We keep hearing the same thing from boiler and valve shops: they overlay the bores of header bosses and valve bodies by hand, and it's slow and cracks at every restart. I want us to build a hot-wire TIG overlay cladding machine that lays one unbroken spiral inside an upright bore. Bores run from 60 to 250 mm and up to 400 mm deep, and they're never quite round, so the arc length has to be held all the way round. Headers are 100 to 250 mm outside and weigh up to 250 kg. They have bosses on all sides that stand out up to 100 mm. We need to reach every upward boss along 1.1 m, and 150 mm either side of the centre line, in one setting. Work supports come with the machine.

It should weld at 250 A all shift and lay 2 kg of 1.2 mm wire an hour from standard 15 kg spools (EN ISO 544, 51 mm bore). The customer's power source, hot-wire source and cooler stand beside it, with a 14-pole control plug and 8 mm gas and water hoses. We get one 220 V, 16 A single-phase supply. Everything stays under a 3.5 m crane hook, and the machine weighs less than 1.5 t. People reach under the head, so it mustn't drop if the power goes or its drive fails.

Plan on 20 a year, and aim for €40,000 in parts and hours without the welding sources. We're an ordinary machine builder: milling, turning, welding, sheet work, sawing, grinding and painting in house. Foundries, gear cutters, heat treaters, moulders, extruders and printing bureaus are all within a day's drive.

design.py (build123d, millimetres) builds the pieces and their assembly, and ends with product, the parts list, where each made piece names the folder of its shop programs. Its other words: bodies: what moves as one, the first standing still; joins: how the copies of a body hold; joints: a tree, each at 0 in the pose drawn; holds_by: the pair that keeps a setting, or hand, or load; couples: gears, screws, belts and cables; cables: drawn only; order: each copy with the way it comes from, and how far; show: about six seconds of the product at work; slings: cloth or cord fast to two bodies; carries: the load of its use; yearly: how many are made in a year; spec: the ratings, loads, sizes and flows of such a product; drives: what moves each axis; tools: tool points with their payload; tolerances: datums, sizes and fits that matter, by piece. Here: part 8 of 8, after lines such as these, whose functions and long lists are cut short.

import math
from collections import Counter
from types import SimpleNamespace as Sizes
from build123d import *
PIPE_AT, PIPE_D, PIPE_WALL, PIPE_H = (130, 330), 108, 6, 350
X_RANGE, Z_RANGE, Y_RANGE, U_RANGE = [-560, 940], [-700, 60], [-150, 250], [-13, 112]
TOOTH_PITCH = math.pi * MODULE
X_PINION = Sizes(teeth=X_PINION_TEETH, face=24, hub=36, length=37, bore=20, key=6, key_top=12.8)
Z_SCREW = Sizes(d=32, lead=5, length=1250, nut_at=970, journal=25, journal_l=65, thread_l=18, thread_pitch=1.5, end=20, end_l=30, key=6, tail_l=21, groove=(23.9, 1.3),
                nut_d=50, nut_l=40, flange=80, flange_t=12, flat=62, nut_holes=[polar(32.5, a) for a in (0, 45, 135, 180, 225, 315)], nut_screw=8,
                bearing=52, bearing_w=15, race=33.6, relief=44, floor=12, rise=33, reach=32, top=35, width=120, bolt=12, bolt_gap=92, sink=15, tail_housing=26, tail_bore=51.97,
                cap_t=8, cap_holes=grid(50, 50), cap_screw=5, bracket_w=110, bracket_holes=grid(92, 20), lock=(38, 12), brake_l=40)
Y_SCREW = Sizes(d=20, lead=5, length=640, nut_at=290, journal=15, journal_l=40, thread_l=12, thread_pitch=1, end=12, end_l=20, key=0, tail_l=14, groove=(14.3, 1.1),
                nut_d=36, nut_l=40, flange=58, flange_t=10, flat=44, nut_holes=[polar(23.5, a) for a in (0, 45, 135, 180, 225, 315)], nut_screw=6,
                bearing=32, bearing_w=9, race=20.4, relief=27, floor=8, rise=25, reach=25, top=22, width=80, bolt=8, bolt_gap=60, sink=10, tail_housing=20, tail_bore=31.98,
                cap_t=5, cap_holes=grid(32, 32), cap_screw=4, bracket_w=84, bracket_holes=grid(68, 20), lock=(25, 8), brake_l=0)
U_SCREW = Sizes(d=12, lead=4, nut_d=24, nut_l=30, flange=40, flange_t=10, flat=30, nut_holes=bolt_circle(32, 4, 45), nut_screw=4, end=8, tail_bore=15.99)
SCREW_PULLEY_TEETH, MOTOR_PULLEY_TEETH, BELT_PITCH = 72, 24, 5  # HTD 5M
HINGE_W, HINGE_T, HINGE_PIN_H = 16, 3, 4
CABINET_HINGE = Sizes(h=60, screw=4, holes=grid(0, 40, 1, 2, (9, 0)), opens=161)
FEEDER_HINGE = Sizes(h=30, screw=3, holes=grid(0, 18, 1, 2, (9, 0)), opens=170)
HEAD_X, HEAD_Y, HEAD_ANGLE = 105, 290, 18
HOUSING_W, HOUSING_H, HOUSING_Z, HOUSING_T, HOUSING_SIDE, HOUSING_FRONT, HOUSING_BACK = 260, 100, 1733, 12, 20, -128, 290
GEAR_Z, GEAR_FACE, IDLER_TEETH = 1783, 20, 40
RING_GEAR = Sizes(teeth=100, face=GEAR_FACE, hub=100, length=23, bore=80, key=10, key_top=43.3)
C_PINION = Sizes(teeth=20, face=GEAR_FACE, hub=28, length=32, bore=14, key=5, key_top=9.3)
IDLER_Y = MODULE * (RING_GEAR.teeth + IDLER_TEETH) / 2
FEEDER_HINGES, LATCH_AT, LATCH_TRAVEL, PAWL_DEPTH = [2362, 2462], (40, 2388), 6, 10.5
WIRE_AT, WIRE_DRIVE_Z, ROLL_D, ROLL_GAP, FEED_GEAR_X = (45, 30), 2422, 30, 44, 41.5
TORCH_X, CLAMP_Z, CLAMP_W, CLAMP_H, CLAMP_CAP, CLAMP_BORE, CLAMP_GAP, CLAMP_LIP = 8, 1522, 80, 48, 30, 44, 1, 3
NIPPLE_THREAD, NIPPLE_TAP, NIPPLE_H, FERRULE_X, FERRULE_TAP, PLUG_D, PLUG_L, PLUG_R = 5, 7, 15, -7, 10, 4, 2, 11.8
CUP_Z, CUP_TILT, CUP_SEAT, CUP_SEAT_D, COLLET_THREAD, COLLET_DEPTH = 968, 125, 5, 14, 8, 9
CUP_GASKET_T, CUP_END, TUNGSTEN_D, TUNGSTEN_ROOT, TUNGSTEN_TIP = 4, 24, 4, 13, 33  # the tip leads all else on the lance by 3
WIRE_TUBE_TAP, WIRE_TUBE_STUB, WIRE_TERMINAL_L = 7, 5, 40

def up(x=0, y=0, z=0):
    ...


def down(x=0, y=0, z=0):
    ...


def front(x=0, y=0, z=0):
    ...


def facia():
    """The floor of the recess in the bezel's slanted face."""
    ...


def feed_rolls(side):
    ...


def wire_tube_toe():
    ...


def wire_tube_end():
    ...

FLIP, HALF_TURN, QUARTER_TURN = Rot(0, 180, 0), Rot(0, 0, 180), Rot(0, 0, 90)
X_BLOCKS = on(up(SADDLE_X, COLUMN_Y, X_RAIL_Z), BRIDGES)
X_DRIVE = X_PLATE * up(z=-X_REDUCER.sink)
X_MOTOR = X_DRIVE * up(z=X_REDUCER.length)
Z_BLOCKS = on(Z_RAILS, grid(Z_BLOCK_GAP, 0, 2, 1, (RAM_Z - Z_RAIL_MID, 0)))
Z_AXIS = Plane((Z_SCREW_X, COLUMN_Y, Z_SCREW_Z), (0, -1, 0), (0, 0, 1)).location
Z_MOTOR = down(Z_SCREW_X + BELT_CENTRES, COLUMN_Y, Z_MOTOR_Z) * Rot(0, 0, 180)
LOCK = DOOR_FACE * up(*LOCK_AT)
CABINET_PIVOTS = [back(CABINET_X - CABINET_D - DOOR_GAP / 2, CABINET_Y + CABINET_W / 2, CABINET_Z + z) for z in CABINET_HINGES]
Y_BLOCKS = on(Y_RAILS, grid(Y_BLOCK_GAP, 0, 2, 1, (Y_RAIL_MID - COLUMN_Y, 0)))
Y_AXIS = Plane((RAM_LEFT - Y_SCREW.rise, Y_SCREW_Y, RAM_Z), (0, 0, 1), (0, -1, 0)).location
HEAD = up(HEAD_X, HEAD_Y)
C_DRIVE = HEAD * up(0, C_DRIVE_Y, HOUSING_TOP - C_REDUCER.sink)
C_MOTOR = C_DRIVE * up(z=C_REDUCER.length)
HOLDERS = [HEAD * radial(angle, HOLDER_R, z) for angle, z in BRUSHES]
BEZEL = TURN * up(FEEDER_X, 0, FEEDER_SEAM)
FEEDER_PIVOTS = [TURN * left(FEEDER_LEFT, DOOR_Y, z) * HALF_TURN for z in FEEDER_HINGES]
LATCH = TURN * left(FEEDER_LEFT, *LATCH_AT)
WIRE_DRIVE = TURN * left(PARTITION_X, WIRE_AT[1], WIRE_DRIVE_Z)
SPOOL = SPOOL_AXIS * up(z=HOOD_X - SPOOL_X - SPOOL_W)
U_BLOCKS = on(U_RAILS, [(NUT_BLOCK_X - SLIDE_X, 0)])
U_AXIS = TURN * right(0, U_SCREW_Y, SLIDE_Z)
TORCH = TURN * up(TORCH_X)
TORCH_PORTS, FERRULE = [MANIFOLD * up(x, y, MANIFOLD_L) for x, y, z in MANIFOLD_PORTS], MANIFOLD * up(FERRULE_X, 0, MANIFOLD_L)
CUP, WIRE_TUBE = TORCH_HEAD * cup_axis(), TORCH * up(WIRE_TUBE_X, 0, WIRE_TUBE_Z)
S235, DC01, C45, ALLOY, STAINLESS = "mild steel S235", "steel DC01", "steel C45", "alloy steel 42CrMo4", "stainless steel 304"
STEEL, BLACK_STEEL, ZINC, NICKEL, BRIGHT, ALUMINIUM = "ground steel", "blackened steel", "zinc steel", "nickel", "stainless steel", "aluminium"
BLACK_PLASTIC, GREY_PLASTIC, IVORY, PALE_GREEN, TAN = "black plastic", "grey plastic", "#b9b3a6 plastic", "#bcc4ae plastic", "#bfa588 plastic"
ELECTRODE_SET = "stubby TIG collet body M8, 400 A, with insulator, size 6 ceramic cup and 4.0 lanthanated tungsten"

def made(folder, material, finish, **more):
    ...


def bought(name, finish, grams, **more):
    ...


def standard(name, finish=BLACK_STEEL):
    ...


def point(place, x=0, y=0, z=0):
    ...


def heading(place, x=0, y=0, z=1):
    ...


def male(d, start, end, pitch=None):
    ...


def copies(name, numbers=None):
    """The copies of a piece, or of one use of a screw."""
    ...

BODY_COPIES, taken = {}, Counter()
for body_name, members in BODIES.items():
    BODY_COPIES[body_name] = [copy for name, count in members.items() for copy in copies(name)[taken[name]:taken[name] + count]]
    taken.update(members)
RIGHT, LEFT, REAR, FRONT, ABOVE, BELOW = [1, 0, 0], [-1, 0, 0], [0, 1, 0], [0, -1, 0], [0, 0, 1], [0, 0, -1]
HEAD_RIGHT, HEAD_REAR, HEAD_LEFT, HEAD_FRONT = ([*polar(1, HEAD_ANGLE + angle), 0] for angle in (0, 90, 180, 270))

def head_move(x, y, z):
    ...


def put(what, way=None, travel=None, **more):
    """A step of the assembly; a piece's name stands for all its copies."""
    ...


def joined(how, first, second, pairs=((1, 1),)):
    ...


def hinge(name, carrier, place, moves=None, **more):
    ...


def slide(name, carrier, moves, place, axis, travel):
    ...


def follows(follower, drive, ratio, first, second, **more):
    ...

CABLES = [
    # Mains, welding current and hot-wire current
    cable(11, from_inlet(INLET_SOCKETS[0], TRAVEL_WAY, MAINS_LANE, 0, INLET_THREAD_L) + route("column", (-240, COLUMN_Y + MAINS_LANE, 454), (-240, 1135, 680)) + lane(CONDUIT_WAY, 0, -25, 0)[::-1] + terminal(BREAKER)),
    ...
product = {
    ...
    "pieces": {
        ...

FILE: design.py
        "Jacket sleeve": bought("PTFE heat-shrink sleeve 13, 0.9 wall, 20 kV", "white plastic", 46, material="PTFE"),
        "Lance bush": made("lance_bush", "PTFE", TAN),

        "Torch fitting": bought("brass hose nipple M5 for 8 x 5 hose, with crimp ring", NICKEL, 3, threads=male(NIPPLE_THREAD, 0, -5)),
        "Lance": made("lance", STAINLESS, BRIGHT),
        "Current tube": made("current_tube", "copper", "copper"),
        "Torch head": made("torch_head", "copper", "copper"),
        "Lance band": bought("PEEK cable tie 7.6 wide, 260 deg C", "#d9d6dc plastic", 2),
        "Wire tube": made("wire_tube", "copper", "copper"),
        "Wire tube sleeve": bought("silicone-coated glass-fibre sleeving 8, 7 kV", "white plastic", 20, material="fabric"),
        "Wire tube liner": bought("PTFE wire liner hose 4 x 2", "white plastic", 9, material="PTFE"),
        "Wire nozzle": bought("CuCrZr contact tip M5 for 1.2 wire", "bronze", 3, material="copper", threads=male(5, 0, -WIRE_TUBE_STUB)),
        "Hot wire contact": bought("hot-wire lead terminal M5, 100 A, with a PTFE-lined bore and a socket for the conduit", NICKEL, 22, threads=male(5, 0, -WIRE_TUBE_STUB)),
        "Collet body": bought(ELECTRODE_SET, "copper", 6, threads=male(COLLET_THREAD, CUP_SEAT, 0)),
        "Cup insulator": bought(ELECTRODE_SET, "white plastic", 1),
        "Gas cup": bought(ELECTRODE_SET, "#e9c4cc plastic", 3),
        "Tungsten": standard(ELECTRODE_SET, "dark grey steel"),
        "Cord clamp": bought("lined cable clamp 9 to 11 with M8 stud", BLACK_STEEL, 35, threads=male(8, 0, -8)),
        "Hose saddle": bought("self-adhesive nylon cable saddle 30 x 31", BLACK_PLASTIC, 7, material="PA6"),
        "Earth stud": bought("flanged earth weld stud M6 x 12", ZINC, 3, material=S235, threads=male(6, 1.5, 12)),
        "Earth tag": bought("crimp ring terminal M6, 2.5 mm2", NICKEL, 1.5),
        "Earth nut": standard("ISO7040 M6", ZINC),
        "Switch nut": standard("ISO4035 M12x1", NICKEL),
    },
    "bodies": BODY_COPIES,
    # Welds are MAG fillets on plate and tube, TIG on sheet, and stud welds. Screws in the drives and the turning head are set in threadlocker, fluid threads in sealant.
    "joins": [
        *joined("weld", "Cross beam", "Bed beam", [(1, 1), (1, 2), (2, 1), (2, 2), (3, 1), (3, 2), (4, 1), (4, 2), (5, 1), (5, 2)]),
        *joined("weld", "Beam cap", "Bed beam", [(1, 1), (2, 2), (3, 1), (4, 2)]), *joined("weld", "Foot cheek", "Foot sole", [(k + 1, k // 2 + 1) for k in range(12)]),
        *joined("weld", "Foot web", "Foot sole", [(1, 1), (2, 2), (3, 3), (4, 4), (5, 5), (6, 6)]),
        *joined("weld", "Foot cheek", "Bed beam", [(k + 1, k // 6 + 1) for k in range(12)]),
        *joined("weld", "Step beam", "Cross beam", [(1, 1), (1, 2), (1, 3), (1, 4), (1, 5), (2, 1), (2, 2), (2, 3), (2, 4), (2, 5)]),
        *joined("weld", "Step cap", "Step beam", [(1, 1), (2, 2), (3, 1), (4, 2)]), *joined("weld", "Deck", "Bed beam", [(1, 1)]),
        *joined("weld", "Deck", "Cross beam", [(1, 1), (1, 2), (1, 3), (1, 4), (1, 5)]), *joined("weld", "Table", "Bed beam", [(1, 1)]),
        *joined("weld", "Table", "Cross beam", [(1, 2), (1, 3), (1, 4), (1, 5)]), *joined("weld", "Chain tray", "Cross beam", [(1, 1), (1, 2), (1, 3), (1, 4), (1, 5)]),
        *joined("weld", "Inlet plate", "Chain tray"), *joined("weld", "X rail strip", "Step beam", [(1, 1), (2, 2)]), *joined("weld", "Rack bar", "Step beam", [(1, 1)]),
        *joined("weld", "Limit dog", "Step beam", [(1, 2), (2, 2)]),
        *joined("weld", "Stand tube", "Stand base", [(1, 1), (2, 2)]), *joined("weld", "Stand cap", "Stand tube", [(1, 1), (2, 2)]),
        *joined("weld", "Stand stop", "Stand base", [(1, 1), (2, 2)]), *joined("weld", "Stand stop", "Stand tube", [(1, 1), (2, 2)]),
        *[join for name in ("Stand stop", "Stand base") for join in joined("weld", "Stand rib", name, [(1, 1), (2, 1), (3, 2), (4, 2)])],
        *joined("weld", "Stop plate", "Stop base"), *joined("weld", "Stop rib", "Stop base", [(1, 1), (2, 1)]),
        *joined("weld", "Stop rib", "Stop plate", [(1, 1), (2, 1)]),
        *joined("weld", "Column front", "Column base"), *joined("weld", "Column back", "Column base"), *joined("weld", "Column left wall", "Column base"),
        *joined("weld", "Column right wall", "Column base"), *joined("weld", "Column front", "Column left wall"), *joined("weld", "Column front", "Column right wall"),
        *joined("weld", "Column back", "Column left wall"), *joined("weld", "Column back", "Column right wall"), *joined("weld", "Pulley hood", "Column right wall"),
        *joined("weld", "Column rib", "Column right wall", [(1, 1), (2, 1), (3, 1)]), *joined("weld", "Column rib", "Column back", [(1, 1), (2, 1), (3, 1)]),
        *joined("weld", "Column rib", "Column left wall", [(1, 1), (2, 1), (3, 1)]), *joined("weld", "Column cap", "Column front"),
        *joined("weld", "Column cap", "Column back"), *joined("weld", "Column gusset", "Column base", [(1, 1), (2, 1), (3, 1), (4, 1)]),
        *joined("weld", "Column gusset", "Column front", [(3, 1), (4, 1)]), *joined("weld", "Column gusset", "Column back", [(1, 1), (2, 1)]),
        *joined("weld", "Z rail strip", "Column right wall", [(1, 1), (2, 1)]), *joined("weld", "Motor shelf", "Column right wall"),
        *joined("weld", "Motor shelf", "Z rail strip", [(1, 1), (1, 2)]), *joined("weld", "Jack bar", "Motor shelf"),
        *joined("weld", "X drive cup", "X drive plate"), *joined("weld", "C drive cup", "C drive plate"),
        *joined("weld", "Foot box lid", "Foot box"), *joined("weld", "Foot box floor", "Foot box"), *joined("weld", "Cabinet roof", "Cabinet shell"),
        *joined("weld", "Cabinet floor", "Cabinet shell"), *joined("weld", "Cabinet frame", "Cabinet shell"), *joined("weld", "Cabinet frame", "Cabinet roof"),
        *joined("weld", "Cabinet frame", "Cabinet floor"), *joined("weld", "Side lip", "Cabinet frame", [(1, 1), (2, 1)]),
        *joined("weld", "Cross lip", "Cabinet frame", [(1, 1), (2, 1)]), *joined("weld", "Cabinet spacer", "Cabinet shell", [(k + 1, k // 8 + 1) for k in range(8)]),
        *joined("weld", "Chain arm", "Arm bracket"), *joined("weld", "Y rail strip", "Ram tube", [(1, 1), (2, 1)]), *joined("weld", "Ram flange", "Ram tube"),
        *joined("weld", "Ram end plate", "Ram tube"),
        *joined("weld", "Housing left side", "Housing floor"), *joined("weld", "Housing right side", "Housing floor"), *joined("weld", "Housing back", "Housing floor"),
        *joined("weld", "Housing back", "Housing left side"), *joined("weld", "Housing back", "Housing right side"),
        *joined("weld", "Frame pad", "Housing left side", [(2, 1)]), *joined("weld", "Frame bar", "Frame pad", [(1, 1)]), *joined("weld", "Frame bar", "Frame mast"),
        *joined("weld", "Frame knee", "Frame mast"), *joined("weld", "Frame knee", "Frame bar"), *joined("weld", "Frame top", "Frame mast"),
        *joined("weld", "Frame gusset", "Frame mast"), *joined("weld", "Frame gusset", "Frame top"), *joined("weld", "Panel hanger", "Frame bar"),
        *joined("weld", "Panel floor", "Panel shell"), *joined("weld", "Panel roof", "Panel shell"), *joined("weld", "Panel front", "Panel shell"),
        *joined("weld", "Panel front", "Panel roof"), *joined("weld", "Feeder end", "Feeder base"), *joined("weld", "Feeder partition", "Feeder base"),
        *joined("weld", "Feeder partition", "Feeder end"), *joined("weld", "Spool stand", "Feeder base"),
        *[[f"Earth stud-{k + 1}", f"{name}-1", "weld"] for k, name in enumerate(("Chain tray", "Mounting plate", "Cabinet floor", "Column left wall", "Cabinet door", "Housing right side", "Platform"))],
        # The torch head is silver brazed by flame before the sleeve goes on; the manifold is soft soldered after it, and potted in the cap with epoxy.
        *joined("solder", "Water jacket", "Torch head"), *joined("solder", "Current tube", "Torch head"), *joined("solder", "Water jacket", "Torch manifold"),
        *joined("solder", "Current tube", "Torch manifold"), *joined("solder", "Water divider", "Torch manifold"),
        *joined("solder", "Manifold plug", "Torch manifold", [(1, 1), (2, 1)]),
        *joined("glue", "Torch manifold", "Torch cap"), *joined("glue", "Torch cap", "Torch shank"), *joined("glue", "Lance", "Torch shank"),
        *joined("glue", "Wire tube sleeve", "Wire tube"),
        *joined("tie", "Lance band", "Lance", [(1, 1), (2, 1), (3, 1)]), *joined("tie", "Lance band", "Wire tube sleeve", [(1, 1), (2, 1), (3, 1)]),
        *joined("press", "Ball castor", "Stand tube", [(k + 1, k // 18 + 1) for k in range(36)]), *joined("press", "Column dowel", "Saddle", [(1, 1), (2, 1)]),
        *joined("press", "Spindle bearing cup", "Bearing cartridge", [(1, 1), (2, 1)]), *joined("press", "Spindle bearing cone", "Spindle", [(1, 1)]),
        *joined("press", "Lip seal", "Seal cover"), *joined("press", "Idler bush", "Idler gear"), *joined("press", "Z tail outer ring", "Z tail housing"),
        *joined("press", "Y tail outer ring", "Y tail housing"), *joined("press", "U tail outer ring", "Slide bearing plate"),
        *joined("press", "Flange dowel", "Ram flange", [(1, 1), (2, 1)]),
        *joined("press", "Platform dowel", "Platform hub", [(1, 1), (2, 1)]),
        *joined("press", "Clinch nut", "Foot box lid", [(1, 1), (2, 1)]), *joined("press", "Clinch nut", "Cabinet shell", [(3, 1), (4, 1), (5, 1), (6, 1)]),
        *joined("press", "Clinch nut", "Cabinet door", [(7, 1), (8, 1), (9, 1), (10, 1)]),
        *joined("press", "Clinch nut", "Panel front", [(11, 1), (12, 1), (13, 1), (14, 1)]), *joined("press", "Clinch nut", "Feeder end", [(15, 1), (16, 1)]),
        *joined("press", "Small clinch nut", "Feeder cover", [(1, 1), (2, 1), (3, 1), (4, 1)]),
        *joined("press", "Small clinch nut", "Feeder door", [(5, 1), (6, 1), (7, 1), (8, 1)]),
        *joined("glue", "Clamp sleeve", "Torch shank"), *joined("glue", "Cable bush", "Platform", [(1, 1)]), *joined("glue", "Cable bush", "Turning plate", [(2, 1)]),
        *joined("glue", "Door gasket", "Cabinet door"), *joined("glue", "Hose saddle", "Frame mast", [(1, 1), (2, 1), (3, 1)]),
        *joined("press", "Pressure arm", "Wire drive frame"), *joined("press", "Feeder knob", "Feeder facia", [(1, 1), (2, 1)]),
        *joined("glue", "Touch glass", "Touch panel"), *joined("glue", "Feeder display", "Feeder facia"),
        *joined("clamp", "Y coupling", "Y ball screw"), *joined("clamp", "Y coupling", "Y rotor"),
        *joined("clamp", "Screen clip", "Touch panel", [(1, 1), (2, 1), (3, 1), (4, 1)]), *joined("clamp", "Clamp body", "Clamp sleeve"),
        *joined("clamp", "Clamp cap", "Clamp sleeve"),
        *joined("snap", "Door latch", "Feeder door"),
        *joined("rests", "Sample pipe", "Table"), *joined("rests", "Timber block", "Step beam", [(1, 2)]),
    ],
    "joints": [
        slide("x", "bed", "column", X_BLOCKS[0], RIGHT, X_RANGE),
        slide("z", "column", "lift", Z_BLOCKS[0], ABOVE, Z_RANGE),
        slide("y", "lift", "ram", Y_BLOCKS[0], REAR, Y_RANGE),
        hinge("c", "ram", HEAD * up(z=HOUSING_Z), "head"),
        slide("u", "head", "slide", U_BLOCKS[0], HEAD_RIGHT, U_RANGE),
        hinge("wire feed", "head", WIRE_DRIVE * down(FEED_GEAR_X), "feed gear"),
        hinge("x pinion", "column", X_DRIVE),
        hinge("x rotor", "column", X_MOTOR),
        hinge("z screw", "column", Z_AXIS),
        hinge("z rotor", "column", Z_MOTOR * FLIP),
        hinge("y screw", "ram", Y_AXIS),
        hinge("idler", "ram", HEAD * up(0, IDLER_Y, GEAR_Z)),
        hinge("c pinion", "ram", C_DRIVE),
        hinge("c rotor", "ram", C_MOTOR),
        hinge("u screw", "head", U_AXIS),
        hinge("lower roll", "head", WIRE_DRIVE * up(*feed_rolls(1)[0])),
        hinge("upper roll", "head", WIRE_DRIVE * up(*feed_rolls(1)[1])),
        hinge("spool", "head", SPOOL, holds_by=["Spool axle-1", "Spool hub-1"]),
        hinge("cabinet door", "column", CABINET_PIVOTS[0] * front(z=HINGE_PIN_H), range=[0, CABINET_HINGE.opens], after={"cabinet lock": 90}, holds_by="hand"),
        hinge("cabinet lock", "cabinet door", LOCK, range=[0, 90], holds_by=["Cabinet lock-1", "Lock insert-1"]),
        hinge("feeder door", "head", FEEDER_PIVOTS[0] * front(z=HINGE_PIN_H), range=[0, FEEDER_HINGE.opens], after={"feeder latch": LATCH_TRAVEL}, holds_by="hand"),
        {**slide("feeder latch", "feeder door", "feeder latch", LATCH, HEAD_FRONT, [0, LATCH_TRAVEL]), "holds_by": ["Door latch-1", "Latch slider-1"]},
    ],
    "couples": [
        follows("x pinion", "x", -360 / (X_PINION.teeth * TOOTH_PITCH), "X pinion", "Rack"),
        follows("x rotor", "x pinion", 20, "X rotor", "X reducer shaft", unit=True),
        follows("z screw", "z", -360 / Z_SCREW.lead, "Z ball screw", "Z ball nut", unit=True),
        follows("z rotor", "z screw", SCREW_PULLEY_TEETH / MOTOR_PULLEY_TEETH, "Motor pulley", "Screw pulley", belt="Belt-1"),
        follows("y screw", "y", -360 / Y_SCREW.lead, "Y ball screw", "Y ball nut", unit=True),
        follows("idler", "c", -RING_GEAR.teeth / IDLER_TEETH, "Idler gear", "Ring gear"),
        follows("c pinion", "idler", -IDLER_TEETH / C_PINION.teeth, "C pinion", "Idler gear"),
        follows("c rotor", "c pinion", 40, "C rotor", "C reducer shaft", unit=True),
        follows("u screw", "u", -360 / U_SCREW.lead, "U ball screw", "U ball nut", unit=True),
        follows("lower roll", "wire feed", 31 / 36, "Lower feed roll", "Feed gear", unit=True),
        follows("upper roll", "wire feed", 31 / 36, "Upper feed roll", "Feed gear", unit=True),
    ],
    "drives": [
        {"joint": "x", "by": ["X servo-1", "X rotor-1"], "rated": 1750, "peak": 4000, "speed": 50},
        {"joint": "z", "by": ["Z servo-1", "Z rotor-1"], "rated": 8000, "peak": 15000, "speed": 33, "brake": True},
        {"joint": "y", "by": ["Y servo-1", "Y rotor-1"], "rated": 1400, "peak": 4000, "speed": 33},
        {"joint": "c", "by": ["C servo-1", "C rotor-1"], "rated": 100, "peak": 200, "speed": 36},  # 0.64 N m x 40 x 5 x 0.8; the drive limits it to twice that
        {"joint": "u", "by": ["U servo-1", "U ball screw-1"], "rated": 400, "peak": 1200, "speed": 25},
        {"joint": "wire feed", "by": ["Wire drive frame-1", "Feed gear-1"], "rated": 3, "peak": 6, "speed": 360},
    ],
    "tools": [{"on": "Tungsten-1", "at": point(CUP, z=TUNGSTEN_TIP), "payload_kg": 3}],
    "slings": [["Bellows-1", "column", "lift"]],  # a pleated fabric cover, which never comes taut
    # Supply rails
    #   220 V AC, 16 A: mains inlet on the bed, 3 x 2.5 cable in the travel chain, breaker C16 with 30 mA trip, filter; from there the cooler's
    #     fans and the 24 V supply, and through the contactor the five drives (3 kW in all at most, under 1 kW while cladding).
    #   Earth: a stud and a lead each for bed, column, cabinet, door, mounting plate, rotary housing and platform; each motor by a core of its cable.
    #   24 V DC, 10 A, current limited: PLC, safety relay, touch panel, switches, Z brakes (0.5 and 1 A), gas valve (0.13 A), arc voltage board, wire feeder (2.5 A).
    #   Welding current at 10 to 20 V, 280 A without pause and 400 A at most: the power source outside, 70 mm2 cable, two brushes by their pigtails,
    #     copper ring, stud, terminal, 50 mm2 lead, manifold, current tube and water jacket (41 mm2, water cooled), torch head.
    #   Hot wire, 100 A at 5 V: its source outside, 25 mm2 cable, two brushes, brass ring, stud, terminal, 10 mm2 lead, wire tube (38 mm2), nozzle.
    #     From the rings to the torch both leads are insulated with silicone rubber for 180 C; beside them the hoses are braided silicone,
    #     and the wire conduit, its guide hose and the sheaths of the U servo's cables are PTFE.
    #     Both return by the work clamp. Lance and shank are insulated from both; wire drive and spool are insulated from earth.
    # Loads
    #   X, Z, Y, C servos: drives 1 to 4 (18 A peak; the motors take 13, 17, 8 and 4), a power and an encoder cable each; Y and C by the lift chain.
    #   Z motor's brake: the brake output of drive 2, two cores of its power cable. Brake on the Z screw: an output of the safety relay, a cable of its own;
    #   U servo: drive 5, ten circuits of the slip ring, 3 A peak; its absolute encoder gives the limits.
    #   Wire feed motor and encoder: the feeder's own controller, fed and commanded over six circuits of the slip ring.
    #   Six limit switches, the belt switch and the index switch: PLC inputs, a cable each. Gas valve: a PLC output, by the board.
    #   Arc voltage: from a welding brush, by 15 kV ignition wire, and from the work sense post, which takes a clip lead from the work; through the
    #     board's HF choke, fuse and linear optocoupler with feedback to a 0 to 10 V input of the PLC, 0.2 V a volt.
    #   Buttons and touch panel: the panel cable. The emergency stop's two contacts open the safety relay, which drops the contactor, both brakes
    #     and the power source's start line. The panel cable's cores fan out to the buttons, and are drawn from the touch panel's back
    "cables": CABLES,
    "order": [
        put("Cross beam", ABOVE, 10),
        put("Bed beam-1", FRONT, 10), put("Bed beam-2", REAR, 10), put(copies("Beam cap", [1, 2]), LEFT, 10), put(copies("Beam cap", [3, 4]), RIGHT, 10),
        put("Foot cheek", BELOW, 10), put("Foot web", BELOW, 50), put("Foot sole", BELOW, 10),
        put("Step beam", ABOVE, 10), put(copies("Step cap", [1, 2]), LEFT, 10), put(copies("Step cap", [3, 4]), RIGHT, 10), put("Chain tray", ABOVE, 90),
        put("Inlet plate", ABOVE, 80), put("Table", ABOVE, 10), put("Deck", ABOVE, 90), put("X rail strip", ABOVE, 10), put("Rack bar", ABOVE, 10),
        put("Limit dog", ABOVE, 10),
        put("X rail", ABOVE, 10), put("X rail screw", ABOVE, 26), put("Rack", ABOVE, 10), put("Rack screw", ABOVE, 26), put("Mains inlet", RIGHT, 20),
        put("Inlet hood", LEFT, 15), put("Welding socket", RIGHT, 20), put("Hot wire socket", RIGHT, 20), put("Inlet fitting", RIGHT, 20), put("Earth stud-1", ABOVE, 10),
        put("Earth tag-1", ABOVE, 15), put("Earth nut-1", ABOVE, 15),
        put(copies("X runner block", [3, 4]), RIGHT, 1100), put(copies("X runner block", [1, 2]), LEFT, 740), put("Bridge block", ABOVE, 40),
        put("Bridge screw", ABOVE, 13), put("Cover post", ABOVE, 10), put("Cover post screw", ABOVE, 61), put(copies("Buffer spacer", [1, 3]), LEFT, 20),
        put(copies("Buffer spacer", [2, 4]), RIGHT, 20), put(copies("Rubber buffer", [1, 3]), LEFT, 20),
        put(copies("Rubber buffer", [2, 4]), RIGHT, 20), put("Rail cover", ABOVE, 50), put("Rail cover screw", ABOVE, 9),
        {"group": "saddle", "steps": [
            put("Saddle", ABOVE, 10), put("Column dowel", ABOVE, 30), put(copies("Limit switch", [1, 2]), ABOVE, 70), put(copies("Switch nut", [1, 2]), BELOW, 40),
            put("Pinion guard", BELOW, 10), put("Guard screw", BELOW, 61),
        ]}, put("@saddle", ABOVE, 10),
        put("Saddle screw", ABOVE, 31),
        {"group": "x drive", "steps": [
            put("X drive plate", ABOVE, 10), put("X drive cup", ABOVE, 40), put(["X reducer", "X reducer shaft", "X servo", "X rotor"], ABOVE, 75),
            put(copies("X drive screw", [1, 2, 3, 4]), ABOVE, 21), put(copies("X drive screw", [5, 6, 7, 8]), BELOW, 21), put("X pinion", BELOW, 40),
            put("X pinion washer", BELOW, 10), put("X pinion screw", BELOW, 17),
        ]}, put("@x drive", ABOVE, 80),
        put("X drive plate screw", ABOVE, 21),
        {"group": "column", "steps": [
            put("Column base", ABOVE, 10), put("Column right wall", ABOVE, 10), put("Pulley hood", LEFT, 10), put("Column back", REAR, 100), put("Column rib", FRONT, 290),
            put("Column left wall", LEFT, 70), put("Column front", FRONT, 100), put("Column cap", ABOVE, 330), put(copies("Column gusset", [1, 2]), REAR, 90),
            put(copies("Column gusset", [3, 4]), FRONT, 90), put("Z rail strip", RIGHT, 10), put("Motor shelf", RIGHT, 30), put("Jack bar", ABOVE, 10),
            put("Earth stud-4", LEFT, 10),
            put("Z rail", RIGHT, 10), put("Z rail screw", RIGHT, 31), put(copies("Limit switch", [3, 4]), LEFT, 20), put(copies("Switch nut", [3, 4]), LEFT, 55),
            put("Z stop screw-1", RIGHT, 13), put(copies("Column grommet", [1, 2]), LEFT, 20), put("Column grommet-3", FRONT, 20), put("Guide wall grommet", RIGHT, 20),
            put("Cap grommet", ABOVE, 20), put("Service plug", REAR, 20), put("Earth tag-4", LEFT, 15), put("Earth nut-4", LEFT, 15),
        ]}, put("@column", path=[[0, 0, 25], [-700, 0, 0]]),
        put("Column bolt", ABOVE, 41),
        {"group": "z screw", "steps": [
            put(["Z ball screw", "Z ball nut"], ABOVE, 10), put("Z thrust cap", BELOW, 110), put(["Z thrust outer rings", "Z thrust inner rings"], BELOW, 100),
            put("Z thrust housing", BELOW, 100), put("Z cap screw", ABOVE, 17), put("Z bearing spacer", BELOW, 70), put("Z lock nut", BELOW, 60),
            put("Z screw key-1", LEFT, 20), put("Screw pulley", BELOW, 40), put("Pulley screw-1", RIGHT, 9),
        ]}, put("@z screw", RIGHT, 40),
        put(copies("Z housing bolt", [1, 2]), RIGHT, 66),
        {"group": "z motor", "steps": [
            put(["Z servo", "Z rotor"], ABOVE, 10), put("Z motor plate", ABOVE, 45), put("Z servo screw", BELOW, 17), put("Motor pulley", ABOVE, 40),
            put("Pulley screw-2", RIGHT, 9),
        ]}, put("@z motor", ABOVE, 200),
        put("Z motor plate screw", ABOVE, 21), put("Belt", in_place="wound"), put("Jack screw", RIGHT, 21),
        put("Belt switch", BELOW, 35), put("Switch nut-5", BELOW, 40),  # the switch stands inside the belt's loop
        {"group": "lift", "steps": [  # the Y blocks are screwed down while they ride on their rails, before the Z blocks cover these screws
            put("Lift plate", ABOVE, 10), put("Z nut bracket", LEFT, 10), put(copies("Bracket screw", [1, 2, 3, 4]), RIGHT, 31),
            {"group": "ram", "steps": [
                put("Ram tube", ABOVE, 10), put("Y rail strip", LEFT, 10), put("Ram flange", FRONT, 10), put("Ram end plate", REAR, 10), put("Y rail", LEFT, 10),
                put("Y rail screw", LEFT, 21), put(copies("Y runner block", [2, 4]), REAR, 530), put(copies("Y runner block", [1, 3]), REAR, 320),
                put(copies("Limit switch", [5, 6]), RIGHT, 130), put(copies("Switch nut", [6, 7]), RIGHT, 130), put("Y stop screw", LEFT, 9),
                put("Cable clip", ABOVE, 20), put("Ram grommet", ABOVE, 20), put("Ram end grommet", REAR, 20), put("Ram plug", RIGHT, 20),
                {"group": "y screw", "steps": [
                    put(["Y ball screw", "Y ball nut"], ABOVE, 10), put("Y nut bracket", FRONT, 370), put("Y nut screw", REAR, 21), put("Y thrust cap", REAR, 70),
                    put(["Y thrust outer rings", "Y thrust inner rings"], REAR, 70), put("Y thrust housing", REAR, 70), put("Y cap screw", FRONT, 13),
                    put("Y bearing spacer", REAR, 50), put("Y lock nut", REAR, 40), put("Y coupling", REAR, 30),
                    {"group": "y tail", "steps": [
                        put("Y tail housing", ABOVE, 10), put(["Y tail outer ring", "Y tail inner ring"], FRONT, 20),
                    ]}, put("@y tail", FRONT, 40),
                    put("Y circlip", FRONT, 40),
                ]}, put("@y screw", LEFT, 60),
                put("Y housing bolt", LEFT, 46),
            ]}, put("@ram", RIGHT, 10),
            put("Y block screw", LEFT, 26), put(copies("Bracket screw", [5, 6, 7, 8]), LEFT, 31), put("Z runner block", LEFT, 10),
            put(copies("Z block screw", [1, 2, 3, 4, 9, 10, 11, 12]), path=[[33, 0, 0], [0, 0, -120]]),
            put(copies("Z block screw", [5, 6, 7, 8, 13, 14, 15, 16]), path=[[33, 0, 0], [0, 0, 120]]),
        ]}, put("@lift", ABOVE, 460),
        put("Z nut screw", path=[[0, 0, -220], [200, 0, 0]]), put("Z stop screw-2", RIGHT, 13),
        {"group": "z tail", "steps": [  # the tail bearings are pressed in on the bench, by their outer rings
            put("Z tail housing", ABOVE, 10), put(["Z tail outer ring", "Z tail inner ring"], ABOVE, 30),
        ]}, put("@z tail", ABOVE, 70),
        put("Z circlip", ABOVE, 50), put(copies("Z housing bolt", [3, 4]), RIGHT, 66),
        put("Z brake plate", ABOVE, 45), put("Brake plate screw", ABOVE, 17), put("Z screw key-2", LEFT, 20), put(["Z brake", "Z brake rotor"], ABOVE, 35),
        put("Z brake screw", ABOVE, 51),
        {"group": "foot box", "steps": [
            put("Foot box", ABOVE, 10), put("Foot box lid", ABOVE, 10), put(copies("Clinch nut", [1, 2]), BELOW, 10), put("Foot box floor", BELOW, 10),
            put("Lid grommet", ABOVE, 10),
        ]}, put("@foot box", RIGHT, 210),
        put(copies("Foot box screw", [1, 2]), FRONT, 11), put(copies("Foot box screw", [3, 4]), REAR, 11), put("Bellows", RIGHT, 210),
        put(copies("Bellows screw", [1, 2]), ABOVE, 9), put(copies("Bellows screw", [3, 4]), BELOW, 9),
        put("Chain pedestal", ABOVE, 10), put(["Travel chain fixed run", "Travel chain moving run", "Chain lock pin"], in_place="threaded"),
        put("Tray screw", path=[[0, 0, 30], [800, 0, 0], [0, 0, 300]]), put("Pedestal screw", ABOVE, 66), put("Bundle clamp", ABOVE, 200),
        put(copies("Cord clamp", [1, 2, 3]), ABOVE, 200),
        {"group": "cabinet", "steps": [
            put("Cabinet shell", ABOVE, 10), put(copies("Cabinet spacer", [1, 2, 3, 4]), RIGHT, 10), put(copies("Cabinet spacer", [5, 6, 7, 8]), LEFT, 250),
            put("Cabinet roof", ABOVE, 10), put("Cabinet floor", BELOW, 10), put(copies("Clinch nut", [3, 4, 5, 6]), FRONT, 10), put("Cabinet frame", LEFT, 10),
            put("Side lip", LEFT, 10), put("Cross lip", LEFT, 20), put("Earth stud-3", ABOVE, 10), put("Earth tag-3", ABOVE, 15), put("Earth nut-3", ABOVE, 15),
            put("Welder socket", REAR, 30), put("Welder socket screw", FRONT, 7), put("Blind grommet", FRONT, 10), put("Floor grommet", BELOW, 10),
        ]}, put("@cabinet", LEFT, 10),
        {"group": "control gear", "steps": [
            put("Mounting plate", ABOVE, 10), put("Servo drive", LEFT, 10), put("PLC", LEFT, 10), put("Power supply", LEFT, 10), put("Safety relay", LEFT, 10),
            put("Breaker", LEFT, 10), put("Mains filter", LEFT, 10), put("Contactor", LEFT, 10), put("Terminal strip", LEFT, 10), put("Wiring duct", LEFT, 10),
            put("Control gear screw", LEFT, 7), put("Earth stud-2", LEFT, 10), put("Earth tag-2", LEFT, 15), put("Earth nut-2", LEFT, 15),
        ]}, put("@control gear", LEFT, 240),
        put("Cabinet bolt", LEFT, 41),
        {"group": "cabinet door", "steps": [
            put("Cabinet door", ABOVE, 10), put(copies("Clinch nut", [7, 8, 9, 10]), FRONT, 10), put("Earth stud-5", RIGHT, 10), put("Earth tag-5", RIGHT, 15),
            put("Earth nut-5", RIGHT, 15), put("Cabinet cooler", LEFT, 10), put("Cooler screw", RIGHT, 11), put(["Cabinet lock", "Lock insert"], LEFT, 30),
            put("Cabinet lock nut", RIGHT, 30), put("Lock tongue", RIGHT, 10), put("Tongue screw", RIGHT, 9), put("Door gasket", RIGHT, 30),
        ]}, put("@cabinet door", path=[[0, 11.5, 0], [-200, 0, 0]]),
        put(["Cabinet hinge leaf", "Cabinet hinge fork"], REAR, 10), put("Cabinet hinge screw", REAR, 9),
        put("Y motor plate", REAR, 10), put("Y motor plate screw", REAR, 26), put(["Y servo", "Y rotor"], REAR, 40), put("Y servo screw", REAR, 17),
        {"group": "chain arm", "steps": [
            put("Arm bracket", ABOVE, 10), put("Chain arm", LEFT, 10), put("Cable tie plate", FRONT, 10), put("Tie plate screw", FRONT, 9),
        ]}, put("@chain arm", ABOVE, 60),
        put("Arm screw", RIGHT, 26), put(["Lift chain fixed run", "Lift chain moving run"], FRONT, 300), put("Lift chain foot screw", FRONT, 13),
        put("Lift chain head screw", FRONT, 11),
        {"group": "head", "steps": [
            put("Housing floor", ABOVE, 10), put("Housing left side", ABOVE, 10), put("Housing right side", ABOVE, 10), put("Housing back", REAR, 10),
            put("Frame pad-2", LEFT, 10), put("Earth stud-6", RIGHT, 10), put("Earth tag-6", RIGHT, 15), put("Earth nut-6", RIGHT, 15), put("Housing grommet", REAR, 30),
            put("Idler post", ABOVE, 10), put("Idler post screw", ABOVE, 21), put("Index switch", ABOVE, 60), put("Switch nut-8", BELOW, 45),
            {"group": "spindle", "steps": [
                put("Spindle", ABOVE, 10),
                {"group": "seal cover", "steps": [
                    put("Seal cover", ABOVE, 10), put("Lip seal", ABOVE, 20),
                ]}, put("@seal cover", ABOVE, 450),
                put("Spindle bearing cone-1", ABOVE, 440),
                {"group": "cartridge", "steps": [  # taper roller bearings come apart: their cups are pressed in on the bench
                    put("Bearing cartridge", ABOVE, 10), put("Spindle bearing cup-1", BELOW, 40), put("Spindle bearing cup-2", ABOVE, 40),
                ]}, put("@cartridge", ABOVE, 440),
                put("Spindle bearing cone-2", ABOVE, 400), put("Gear key", HEAD_RIGHT, 20),
            ]}, put("@spindle", BELOW, 420),
            put("Cartridge screw", BELOW, 36), put("Ring gear", ABOVE, 370), put("Spindle lock nut", ABOVE, 350),
            {"group": "idler", "steps": [
                put("Idler gear", ABOVE, 10), put("Idler bush", ABOVE, 30),
            ]}, put("@idler", ABOVE, 30),
            put("Idler washer", ABOVE, 10), put("Idler screw", ABOVE, 13),
            put("Housing roof", ABOVE, 330), put(copies("Roof screw", [1, 2, 3, 4]), ABOVE, 17), put("Housing cover", FRONT, 10), put("Housing cover screw", FRONT, 9),
            put("Insulating sleeve", ABOVE, 335), put("Stud bush-1", HEAD_LEFT, 50), put("Current stud-1", HEAD_LEFT, 50), put("Welding current ring", ABOVE, 280),
            put("Stud bush-2", HEAD_RIGHT, 50), put("Insulating ring-1", ABOVE, 250), put("Current stud-2", HEAD_RIGHT, 50), put("Hot wire ring", ABOVE, 230),
            put("Insulating ring-2", ABOVE, 200), put("Ring terminal", ABOVE, 300), put(copies("Stud screw", [1]), HEAD_LEFT, 70), put(copies("Stud screw", [2]), HEAD_RIGHT, 70),
            put("Low brush post", ABOVE, 320), put("High brush post", ABOVE, 320), put("Brush post screw", ABOVE, 21), put("Brush-1", heading(HOLDERS[0]), 40),
            put("Brush-2", heading(HOLDERS[1]), 40), put("Brush-3", heading(HOLDERS[2]), 40), put("Brush-4", heading(HOLDERS[3]), 40),
            put("Brush spring-1", heading(HOLDERS[0]), 40), put("Brush spring-2", heading(HOLDERS[1]), 40), put("Brush spring-3", heading(HOLDERS[2]), 40),
            put("Brush spring-4", heading(HOLDERS[3]), 40), put("Brush holder-1", heading(HOLDERS[0]), 50), put("Brush holder-2", heading(HOLDERS[1]), 50),
            put("Brush holder-3", heading(HOLDERS[2]), 50), put("Brush holder-4", heading(HOLDERS[3]), 50), put("Holder screw", ABOVE, 46),
            put(copies("Cable lug", [1, 2]), heading(HOLDERS[0]), 20), put(copies("Cable lug", [3, 4]), heading(HOLDERS[1]), 20),
            put(copies("Cable lug", [5, 6]), heading(HOLDERS[2]), 20), put("Cable lug-7", heading(HOLDERS[3]), 20),
            put(copies("Terminal bolt", [1, 2]), heading(HOLDERS[0]), 17), put(copies("Terminal bolt", [3, 4]), heading(HOLDERS[1]), 17),
            put(copies("Terminal bolt", [5, 6]), heading(HOLDERS[2]), 17), put("Terminal bolt-7", heading(HOLDERS[3]), 17),
            put("Torque stay", ABOVE, 20), put(["Slip ring stator", "Slip ring rotor"], ABOVE, 180), put("Slip ring screw-1", HEAD_RIGHT, 21),
            put("Slip ring screw-2", HEAD_FRONT, 21), put("Platform hub", ABOVE, 30), put("Hub screw", ABOVE, 17),
            {"group": "platform", "steps": [
                put("Platform", ABOVE, 10), put("Earth stud-7", ABOVE, 10), put("Earth tag-7", ABOVE, 15), put("Earth nut-7", ABOVE, 15), put("Cable bush-1", ABOVE, 10),
                put("Upright", ABOVE, 20), put("Upright rib", ABOVE, 710), put("Upright foot screw", BELOW, 26), put("Upright rib screw", HEAD_FRONT, 17),
                put("Union cleat", HEAD_FRONT, 10), put("Cleat screw", HEAD_REAR, 21),
            ]}, put("@platform", ABOVE, 10),
            put("Platform dowel", ABOVE, 21), put("Platform screw", ABOVE, 21), put("Work sense post", RIGHT, 10),
            put("Cord clamp-4", ABOVE, 10), put("Board standoff", RIGHT, 10), put("Arc voltage board", RIGHT, 10),
            put("Board screw", RIGHT, 7), put("Sensing box", RIGHT, 20), put("Sensing box screw", RIGHT, 51), put("Gas valve", RIGHT, 10),
            put("Gas valve screw", RIGHT, 11),
        ]}, put("@head", FRONT, 10),
        put("Flange dowel", FRONT, 41), put("Flange bolt", FRONT, 36),
        {"group": "c drive", "steps": [
            put("C drive plate", ABOVE, 10), put("C drive cup", ABOVE, 30), put(["C reducer", "C reducer shaft", "C servo", "C rotor"], ABOVE, 60),
            put(copies("C drive screw", [1, 2, 3, 4]), ABOVE, 21), put(copies("C drive screw", [5, 6, 7, 8]), BELOW, 21), put("C pinion", BELOW, 40),
            put("C pinion washer", BELOW, 10), put("C pinion screw", BELOW, 17),
        ]}, put("@c drive", path=[[0, 0, 60], [300, 0, 0]]),
        put(copies("Roof screw", [5, 6]), path=[[0, 0, 120], [-200, 0, 0]]), put(copies("Roof screw", [7, 8]), path=[[0, 0, 120], [200, 0, 0]]),
        {"group": "slide", "steps": [
            put("Slide body", ABOVE, 10), put("U rail", HEAD_FRONT, 60), put("U rail screw", HEAD_FRONT, 11), put("U runner block", HEAD_LEFT, 70),
            put("Nut block", HEAD_FRONT, 50), put("U block screw", HEAD_FRONT, 36),
            put("U ball nut", HEAD_LEFT, 60), put(copies("U drive screw", [5, 6, 7, 8]), HEAD_LEFT, 17), put("Slide motor plate", HEAD_LEFT, 10),
            put(["U servo", "U ball screw"], HEAD_LEFT, 220), put(copies("U drive screw", [1, 2, 3, 4]), HEAD_LEFT, 17),
            {"group": "slide tail", "steps": [
                put("Slide bearing plate", ABOVE, 10), put(["U tail outer ring", "U tail inner ring"], HEAD_LEFT, 10),
            ]}, put("@slide tail", HEAD_RIGHT, 50),
            put(copies("Slide end screw", [1, 2]), HEAD_LEFT, 17), put(copies("Slide end screw", [3, 4]), HEAD_RIGHT, 17), put("Hand knob", HEAD_RIGHT, 30),
            put("Knob screw", BELOW, 6), put("U stop screw-1", HEAD_LEFT, 18), put("U stop screw-2", HEAD_RIGHT, 18),
            put("Slide cover", HEAD_FRONT, 10), put("Slide cover screw", HEAD_FRONT, 9), put("Slide spacer", ABOVE, 10),
            put("Turning plate", ABOVE, 10), put("Cable bush-2", BELOW, 15), put("Slide screw", ABOVE, 31),
        ]}, put("@slide", BELOW, 100),
        put("Turning plate screw", BELOW, 200), put("Torch carrier", HEAD_FRONT, 10), put("Carrier screw", HEAD_REAR, 36), put("Clamp body", HEAD_FRONT, 10),
        put("Clamp back screw", HEAD_REAR, 17),
        {"group": "torch", "steps": [
            put("Torch head", ABOVE, 10), put("Current tube", ABOVE, 30), put("Water jacket", ABOVE, 590), put("Jacket sleeve", ABOVE, 590),
            put("Lance bush", ABOVE, 590), put("Lance", ABOVE, 590),
            {"group": "manifold", "steps": [
                put("Torch manifold", ABOVE, 10), put("Manifold plug-1", HEAD_FRONT, 10), put("Manifold plug-2", HEAD_REAR, 10), put("Water divider", BELOW, 30),
                put("Power ferrule", ABOVE, 20), put("Torch fitting", ABOVE, 20),
            ]}, put("@manifold", ABOVE, 600),
            {"group": "shank", "steps": [
                put("Torch shank", ABOVE, 10), put("Clamp sleeve", BELOW, 90), put("Torch cap", ABOVE, 110),
            ]}, put("@shank", BELOW, 700),
            put(["Collet body", "Cup insulator", "Gas cup", "Tungsten"], heading(CUP), 20),
            {"group": "wire tube", "steps": [
                put("Wire tube", ABOVE, 10), put("Wire tube sleeve", along="Wire tube-1"), put("Wire tube liner", in_place="threaded"),
                put("Wire nozzle", heading(TORCH * wire_tube_toe()), 8), put("Hot wire contact", heading(TORCH * wire_tube_end()), 10),
            ]}, put("@wire tube", HEAD_RIGHT, 30),
            put("Lance band", in_place="tied"),
        ]}, put("@torch", HEAD_FRONT, 30),
        put("Clamp cap", HEAD_FRONT, 30), put("Clamp screw", HEAD_FRONT, 36),

        {"group": "feeder", "steps": [
            put("Feeder base", ABOVE, 10), put("Feeder end", HEAD_FRONT, 10), put(copies("Clinch nut", [15, 16]), HEAD_REAR, 10), put("Feeder partition", BELOW, 260),
            put("Spool stand", HEAD_FRONT, 10), put("Wire grommet", ABOVE, 10), put("Drive insulator", HEAD_LEFT, 110),
            put(["Wire drive frame", "Pressure arm", "Feed gear", "Lower feed roll", "Upper feed roll"], HEAD_LEFT, 210), put("Shoulder washer", HEAD_LEFT, 10),
            put("Wire drive screw", HEAD_LEFT, 17),
            put("Feeder bezel", BELOW, 100), put("Bezel screw", HEAD_REAR, 17), put(["Feeder facia", "Feeder display", "Feeder knob"], heading(BEZEL * facia()), 60),
            put("Facia screw", heading(BEZEL * facia()), 11),
            {"group": "feeder door", "steps": [
                put("Feeder door", ABOVE, 10), put(copies("Small clinch nut", [5, 6, 7, 8]), HEAD_RIGHT, 10),
                put(["Door latch", "Latch slider"], turn={"at": point(LATCH, -18), "axis": BELOW, "angle": 90}, path=[head_move(-60, 0, 0)]),
            ]}, put("@feeder door", path=[head_move(0, -5, 5), head_move(-100, 0, 0)]),
            {"group": "feeder cover", "steps": [
                put("Feeder cover", ABOVE, 10), put(copies("Small clinch nut", [1, 2, 3, 4]), HEAD_RIGHT, 10),
            ]}, put("@feeder cover", path=[head_move(0, -26, 26), [0, 0, 25], head_move(0, -300, 0)]),
            put("Feeder cover screw", HEAD_FRONT, 9), put("Feeder lug screw", HEAD_FRONT, 14),
            put(["Feeder hinge leaf", "Feeder hinge fork"], HEAD_LEFT, 10), put("Feeder hinge screw", HEAD_LEFT, 9),
            put("Spool hood", HEAD_LEFT, 170), put("Hood screw", HEAD_LEFT, 9), put(["Spool axle", "Spool hub"], HEAD_LEFT, 100), put("Axle nut", HEAD_RIGHT, 30),
        ]}, put("@feeder", HEAD_FRONT, 10),
        put("Feeder screw", HEAD_REAR, 19), put(["Spool", "Wire coil"], HEAD_LEFT, 200), put("Spool nut", HEAD_LEFT, 100),
        {"group": "union", "steps": [
            put(["Union stator", "Union rotor"], ABOVE, 10), put("Union arm", BELOW, 10), put(copies("Union arm screw", [3, 4, 5, 6]), BELOW, 21),
            put("Union fitting-1", LEFT, 30), put(copies("Union elbow", [1, 2]), RIGHT, 30), put("Union fitting-2", HEAD_LEFT, 30),
            put("Union elbow-3", HEAD_FRONT, 30), put("Union elbow-4", HEAD_RIGHT, 30), put("Union top screw", ABOVE, 9),
        ]}, put("@union", ABOVE, 10),
        put(copies("Union arm screw", [1, 2]), ABOVE, 21),
        {"group": "overhead frame", "steps": [
            put("Frame mast", ABOVE, 10), put("Frame bar", RIGHT, 10), put("Frame pad-1", RIGHT, 10), put("Frame knee", REAR, 10), put("Frame top", ABOVE, 10),
            put("Frame gusset", RIGHT, 300), put("Panel hanger", BELOW, 10), put("Hose saddle", REAR, 10),
        ]}, put("@overhead frame", LEFT, 10),
        put("Frame screw", LEFT, 36), put("Union plate", ABOVE, 10), put("Union plate screw", ABOVE, 17),
        {"group": "panel case", "steps": [
            put("Panel shell", ABOVE, 10), put("Panel floor", BELOW, 10), put("Panel roof", ABOVE, 10), put("Panel grommet", REAR, 10),
            {"group": "panel front", "steps": [
                put("Panel front", ABOVE, 10), put(copies("Clinch nut", [11, 12, 13, 14]), REAR, 10),
            ]}, put("@panel front", FRONT, 10),
        ]}, put("@panel case", FRONT, 70),
        put("Hanger screw", path=[[0, 0, -60], [0, -300, 0]]),
        {"group": "panel face", "steps": [
            put("Panel face", ABOVE, 10), put(["Touch panel", "Touch glass"], FRONT, 40), put(copies("Screen clip", [1, 2]), ABOVE, 15),
            put(copies("Screen clip", [3, 4]), BELOW, 15),
            put(["Button barrel", "Power lens", "Welding lens", "White cap", "Green cap", "Yellow cap", "Stop mushroom", "Start mushroom"], FRONT, 20),
            put(["Selector barrel", "Selector knob"], FRONT, 20), put(["Emergency barrel", "Emergency mushroom"], FRONT, 20), put("Contact block", REAR, 20),
        ]}, put("@panel face", FRONT, 60),
        put("Panel face screw", FRONT, 9),
        {"group": "left stand", "steps": [
            put("Stand base-1", ABOVE, 10), put("Stand tube-1", ABOVE, 10), put("Stand cap-1", ABOVE, 110), put("Stand stop-1", ABOVE, 110),
            put(copies("Stand rib", [1, 2]), REAR, 40), put(copies("Ball castor", range(1, 19)), ABOVE, 30),
        ]}, put("@left stand", ABOVE, 200),
        {"group": "right stand", "steps": [
            put("Stand base-2", ABOVE, 10), put("Stand tube-2", ABOVE, 10), put("Stand cap-2", ABOVE, 110), put("Stand stop-2", ABOVE, 110),
            put(copies("Stand rib", [3, 4]), REAR, 40), put(copies("Ball castor", range(19, 37)), ABOVE, 30),
        ]}, put("@right stand", ABOVE, 200),
        put("Stand bolt", ABOVE, 31),
        {"group": "left vee", "steps": [
            put("Vee base-1", ABOVE, 10), put("Vee block-1", ABOVE, 10), put(copies("Vee screw", [1, 2]), BELOW, 26),
        ]}, put("@left vee", ABOVE, 200),
        {"group": "right vee", "steps": [
            put("Vee base-2", ABOVE, 10), put("Vee block-2", ABOVE, 10), put(copies("Vee screw", [3, 4]), BELOW, 26),
        ]}, put("@right vee", ABOVE, 200),
        put(copies("Fixture bolt", range(1, 9)), ABOVE, 36),
        {"group": "end stop", "steps": [
            put("Stop base", ABOVE, 10), put("Stop plate", ABOVE, 10), put("Stop rib", ABOVE, 160),
        ]}, put("@end stop", ABOVE, 200),
        put(copies("Fixture bolt", [9, 10, 11, 12]), ABOVE, 36), put("Timber block", ABOVE, 200), put("Sample pipe", ABOVE, 200),
    ],
    "show": [
        {"move": {"x": 330, "y": -110, "z": -120, "u": 70}, "seconds": 1.2},
        {"move": {"x": PIPE_AT[0] - HEAD_X, "y": PIPE_AT[1] - HEAD_Y, "z": -330, "u": -TORCH_X}, "seconds": 1.3},
        {"move": {"z": -560}, "seconds": 0.8},
        {"move": {"u": 10}, "seconds": 0.3},  # an arc of 3
        {"move": {"c": 720, "z": -548, "wire feed": 1440, "spool": 160}, "seconds": 3, "steady": True},
        {"move": {"u": 0, "z": 0}, "seconds": 1.2},
        {"move": {"x": 0, "y": 0}, "seconds": 0.4},
    ],
    "tolerances": {"together": [["Platform", "Platform hub"]]},  # screwed together, their dowel holes are reamed through both, and they stay a pair
    "carries": [{"on": copies("Vee block"), "newtons": 3000}],
    "spec": {
        "grams": 1300000,
        "volts": 220,
        "flows": [{"of": "argon", "bar": 0.5, "in": point(TORCH_PORTS[2], z=2), "out": point(CUP, 3.4, 0, CUP_END - 2), "bore": 1.5},
                  {"of": "water", "bar": 3, "in": point(TORCH_PORTS[1], z=2), "out": point(TORCH_PORTS[0], z=2), "bore": 0.8}],
    },
}
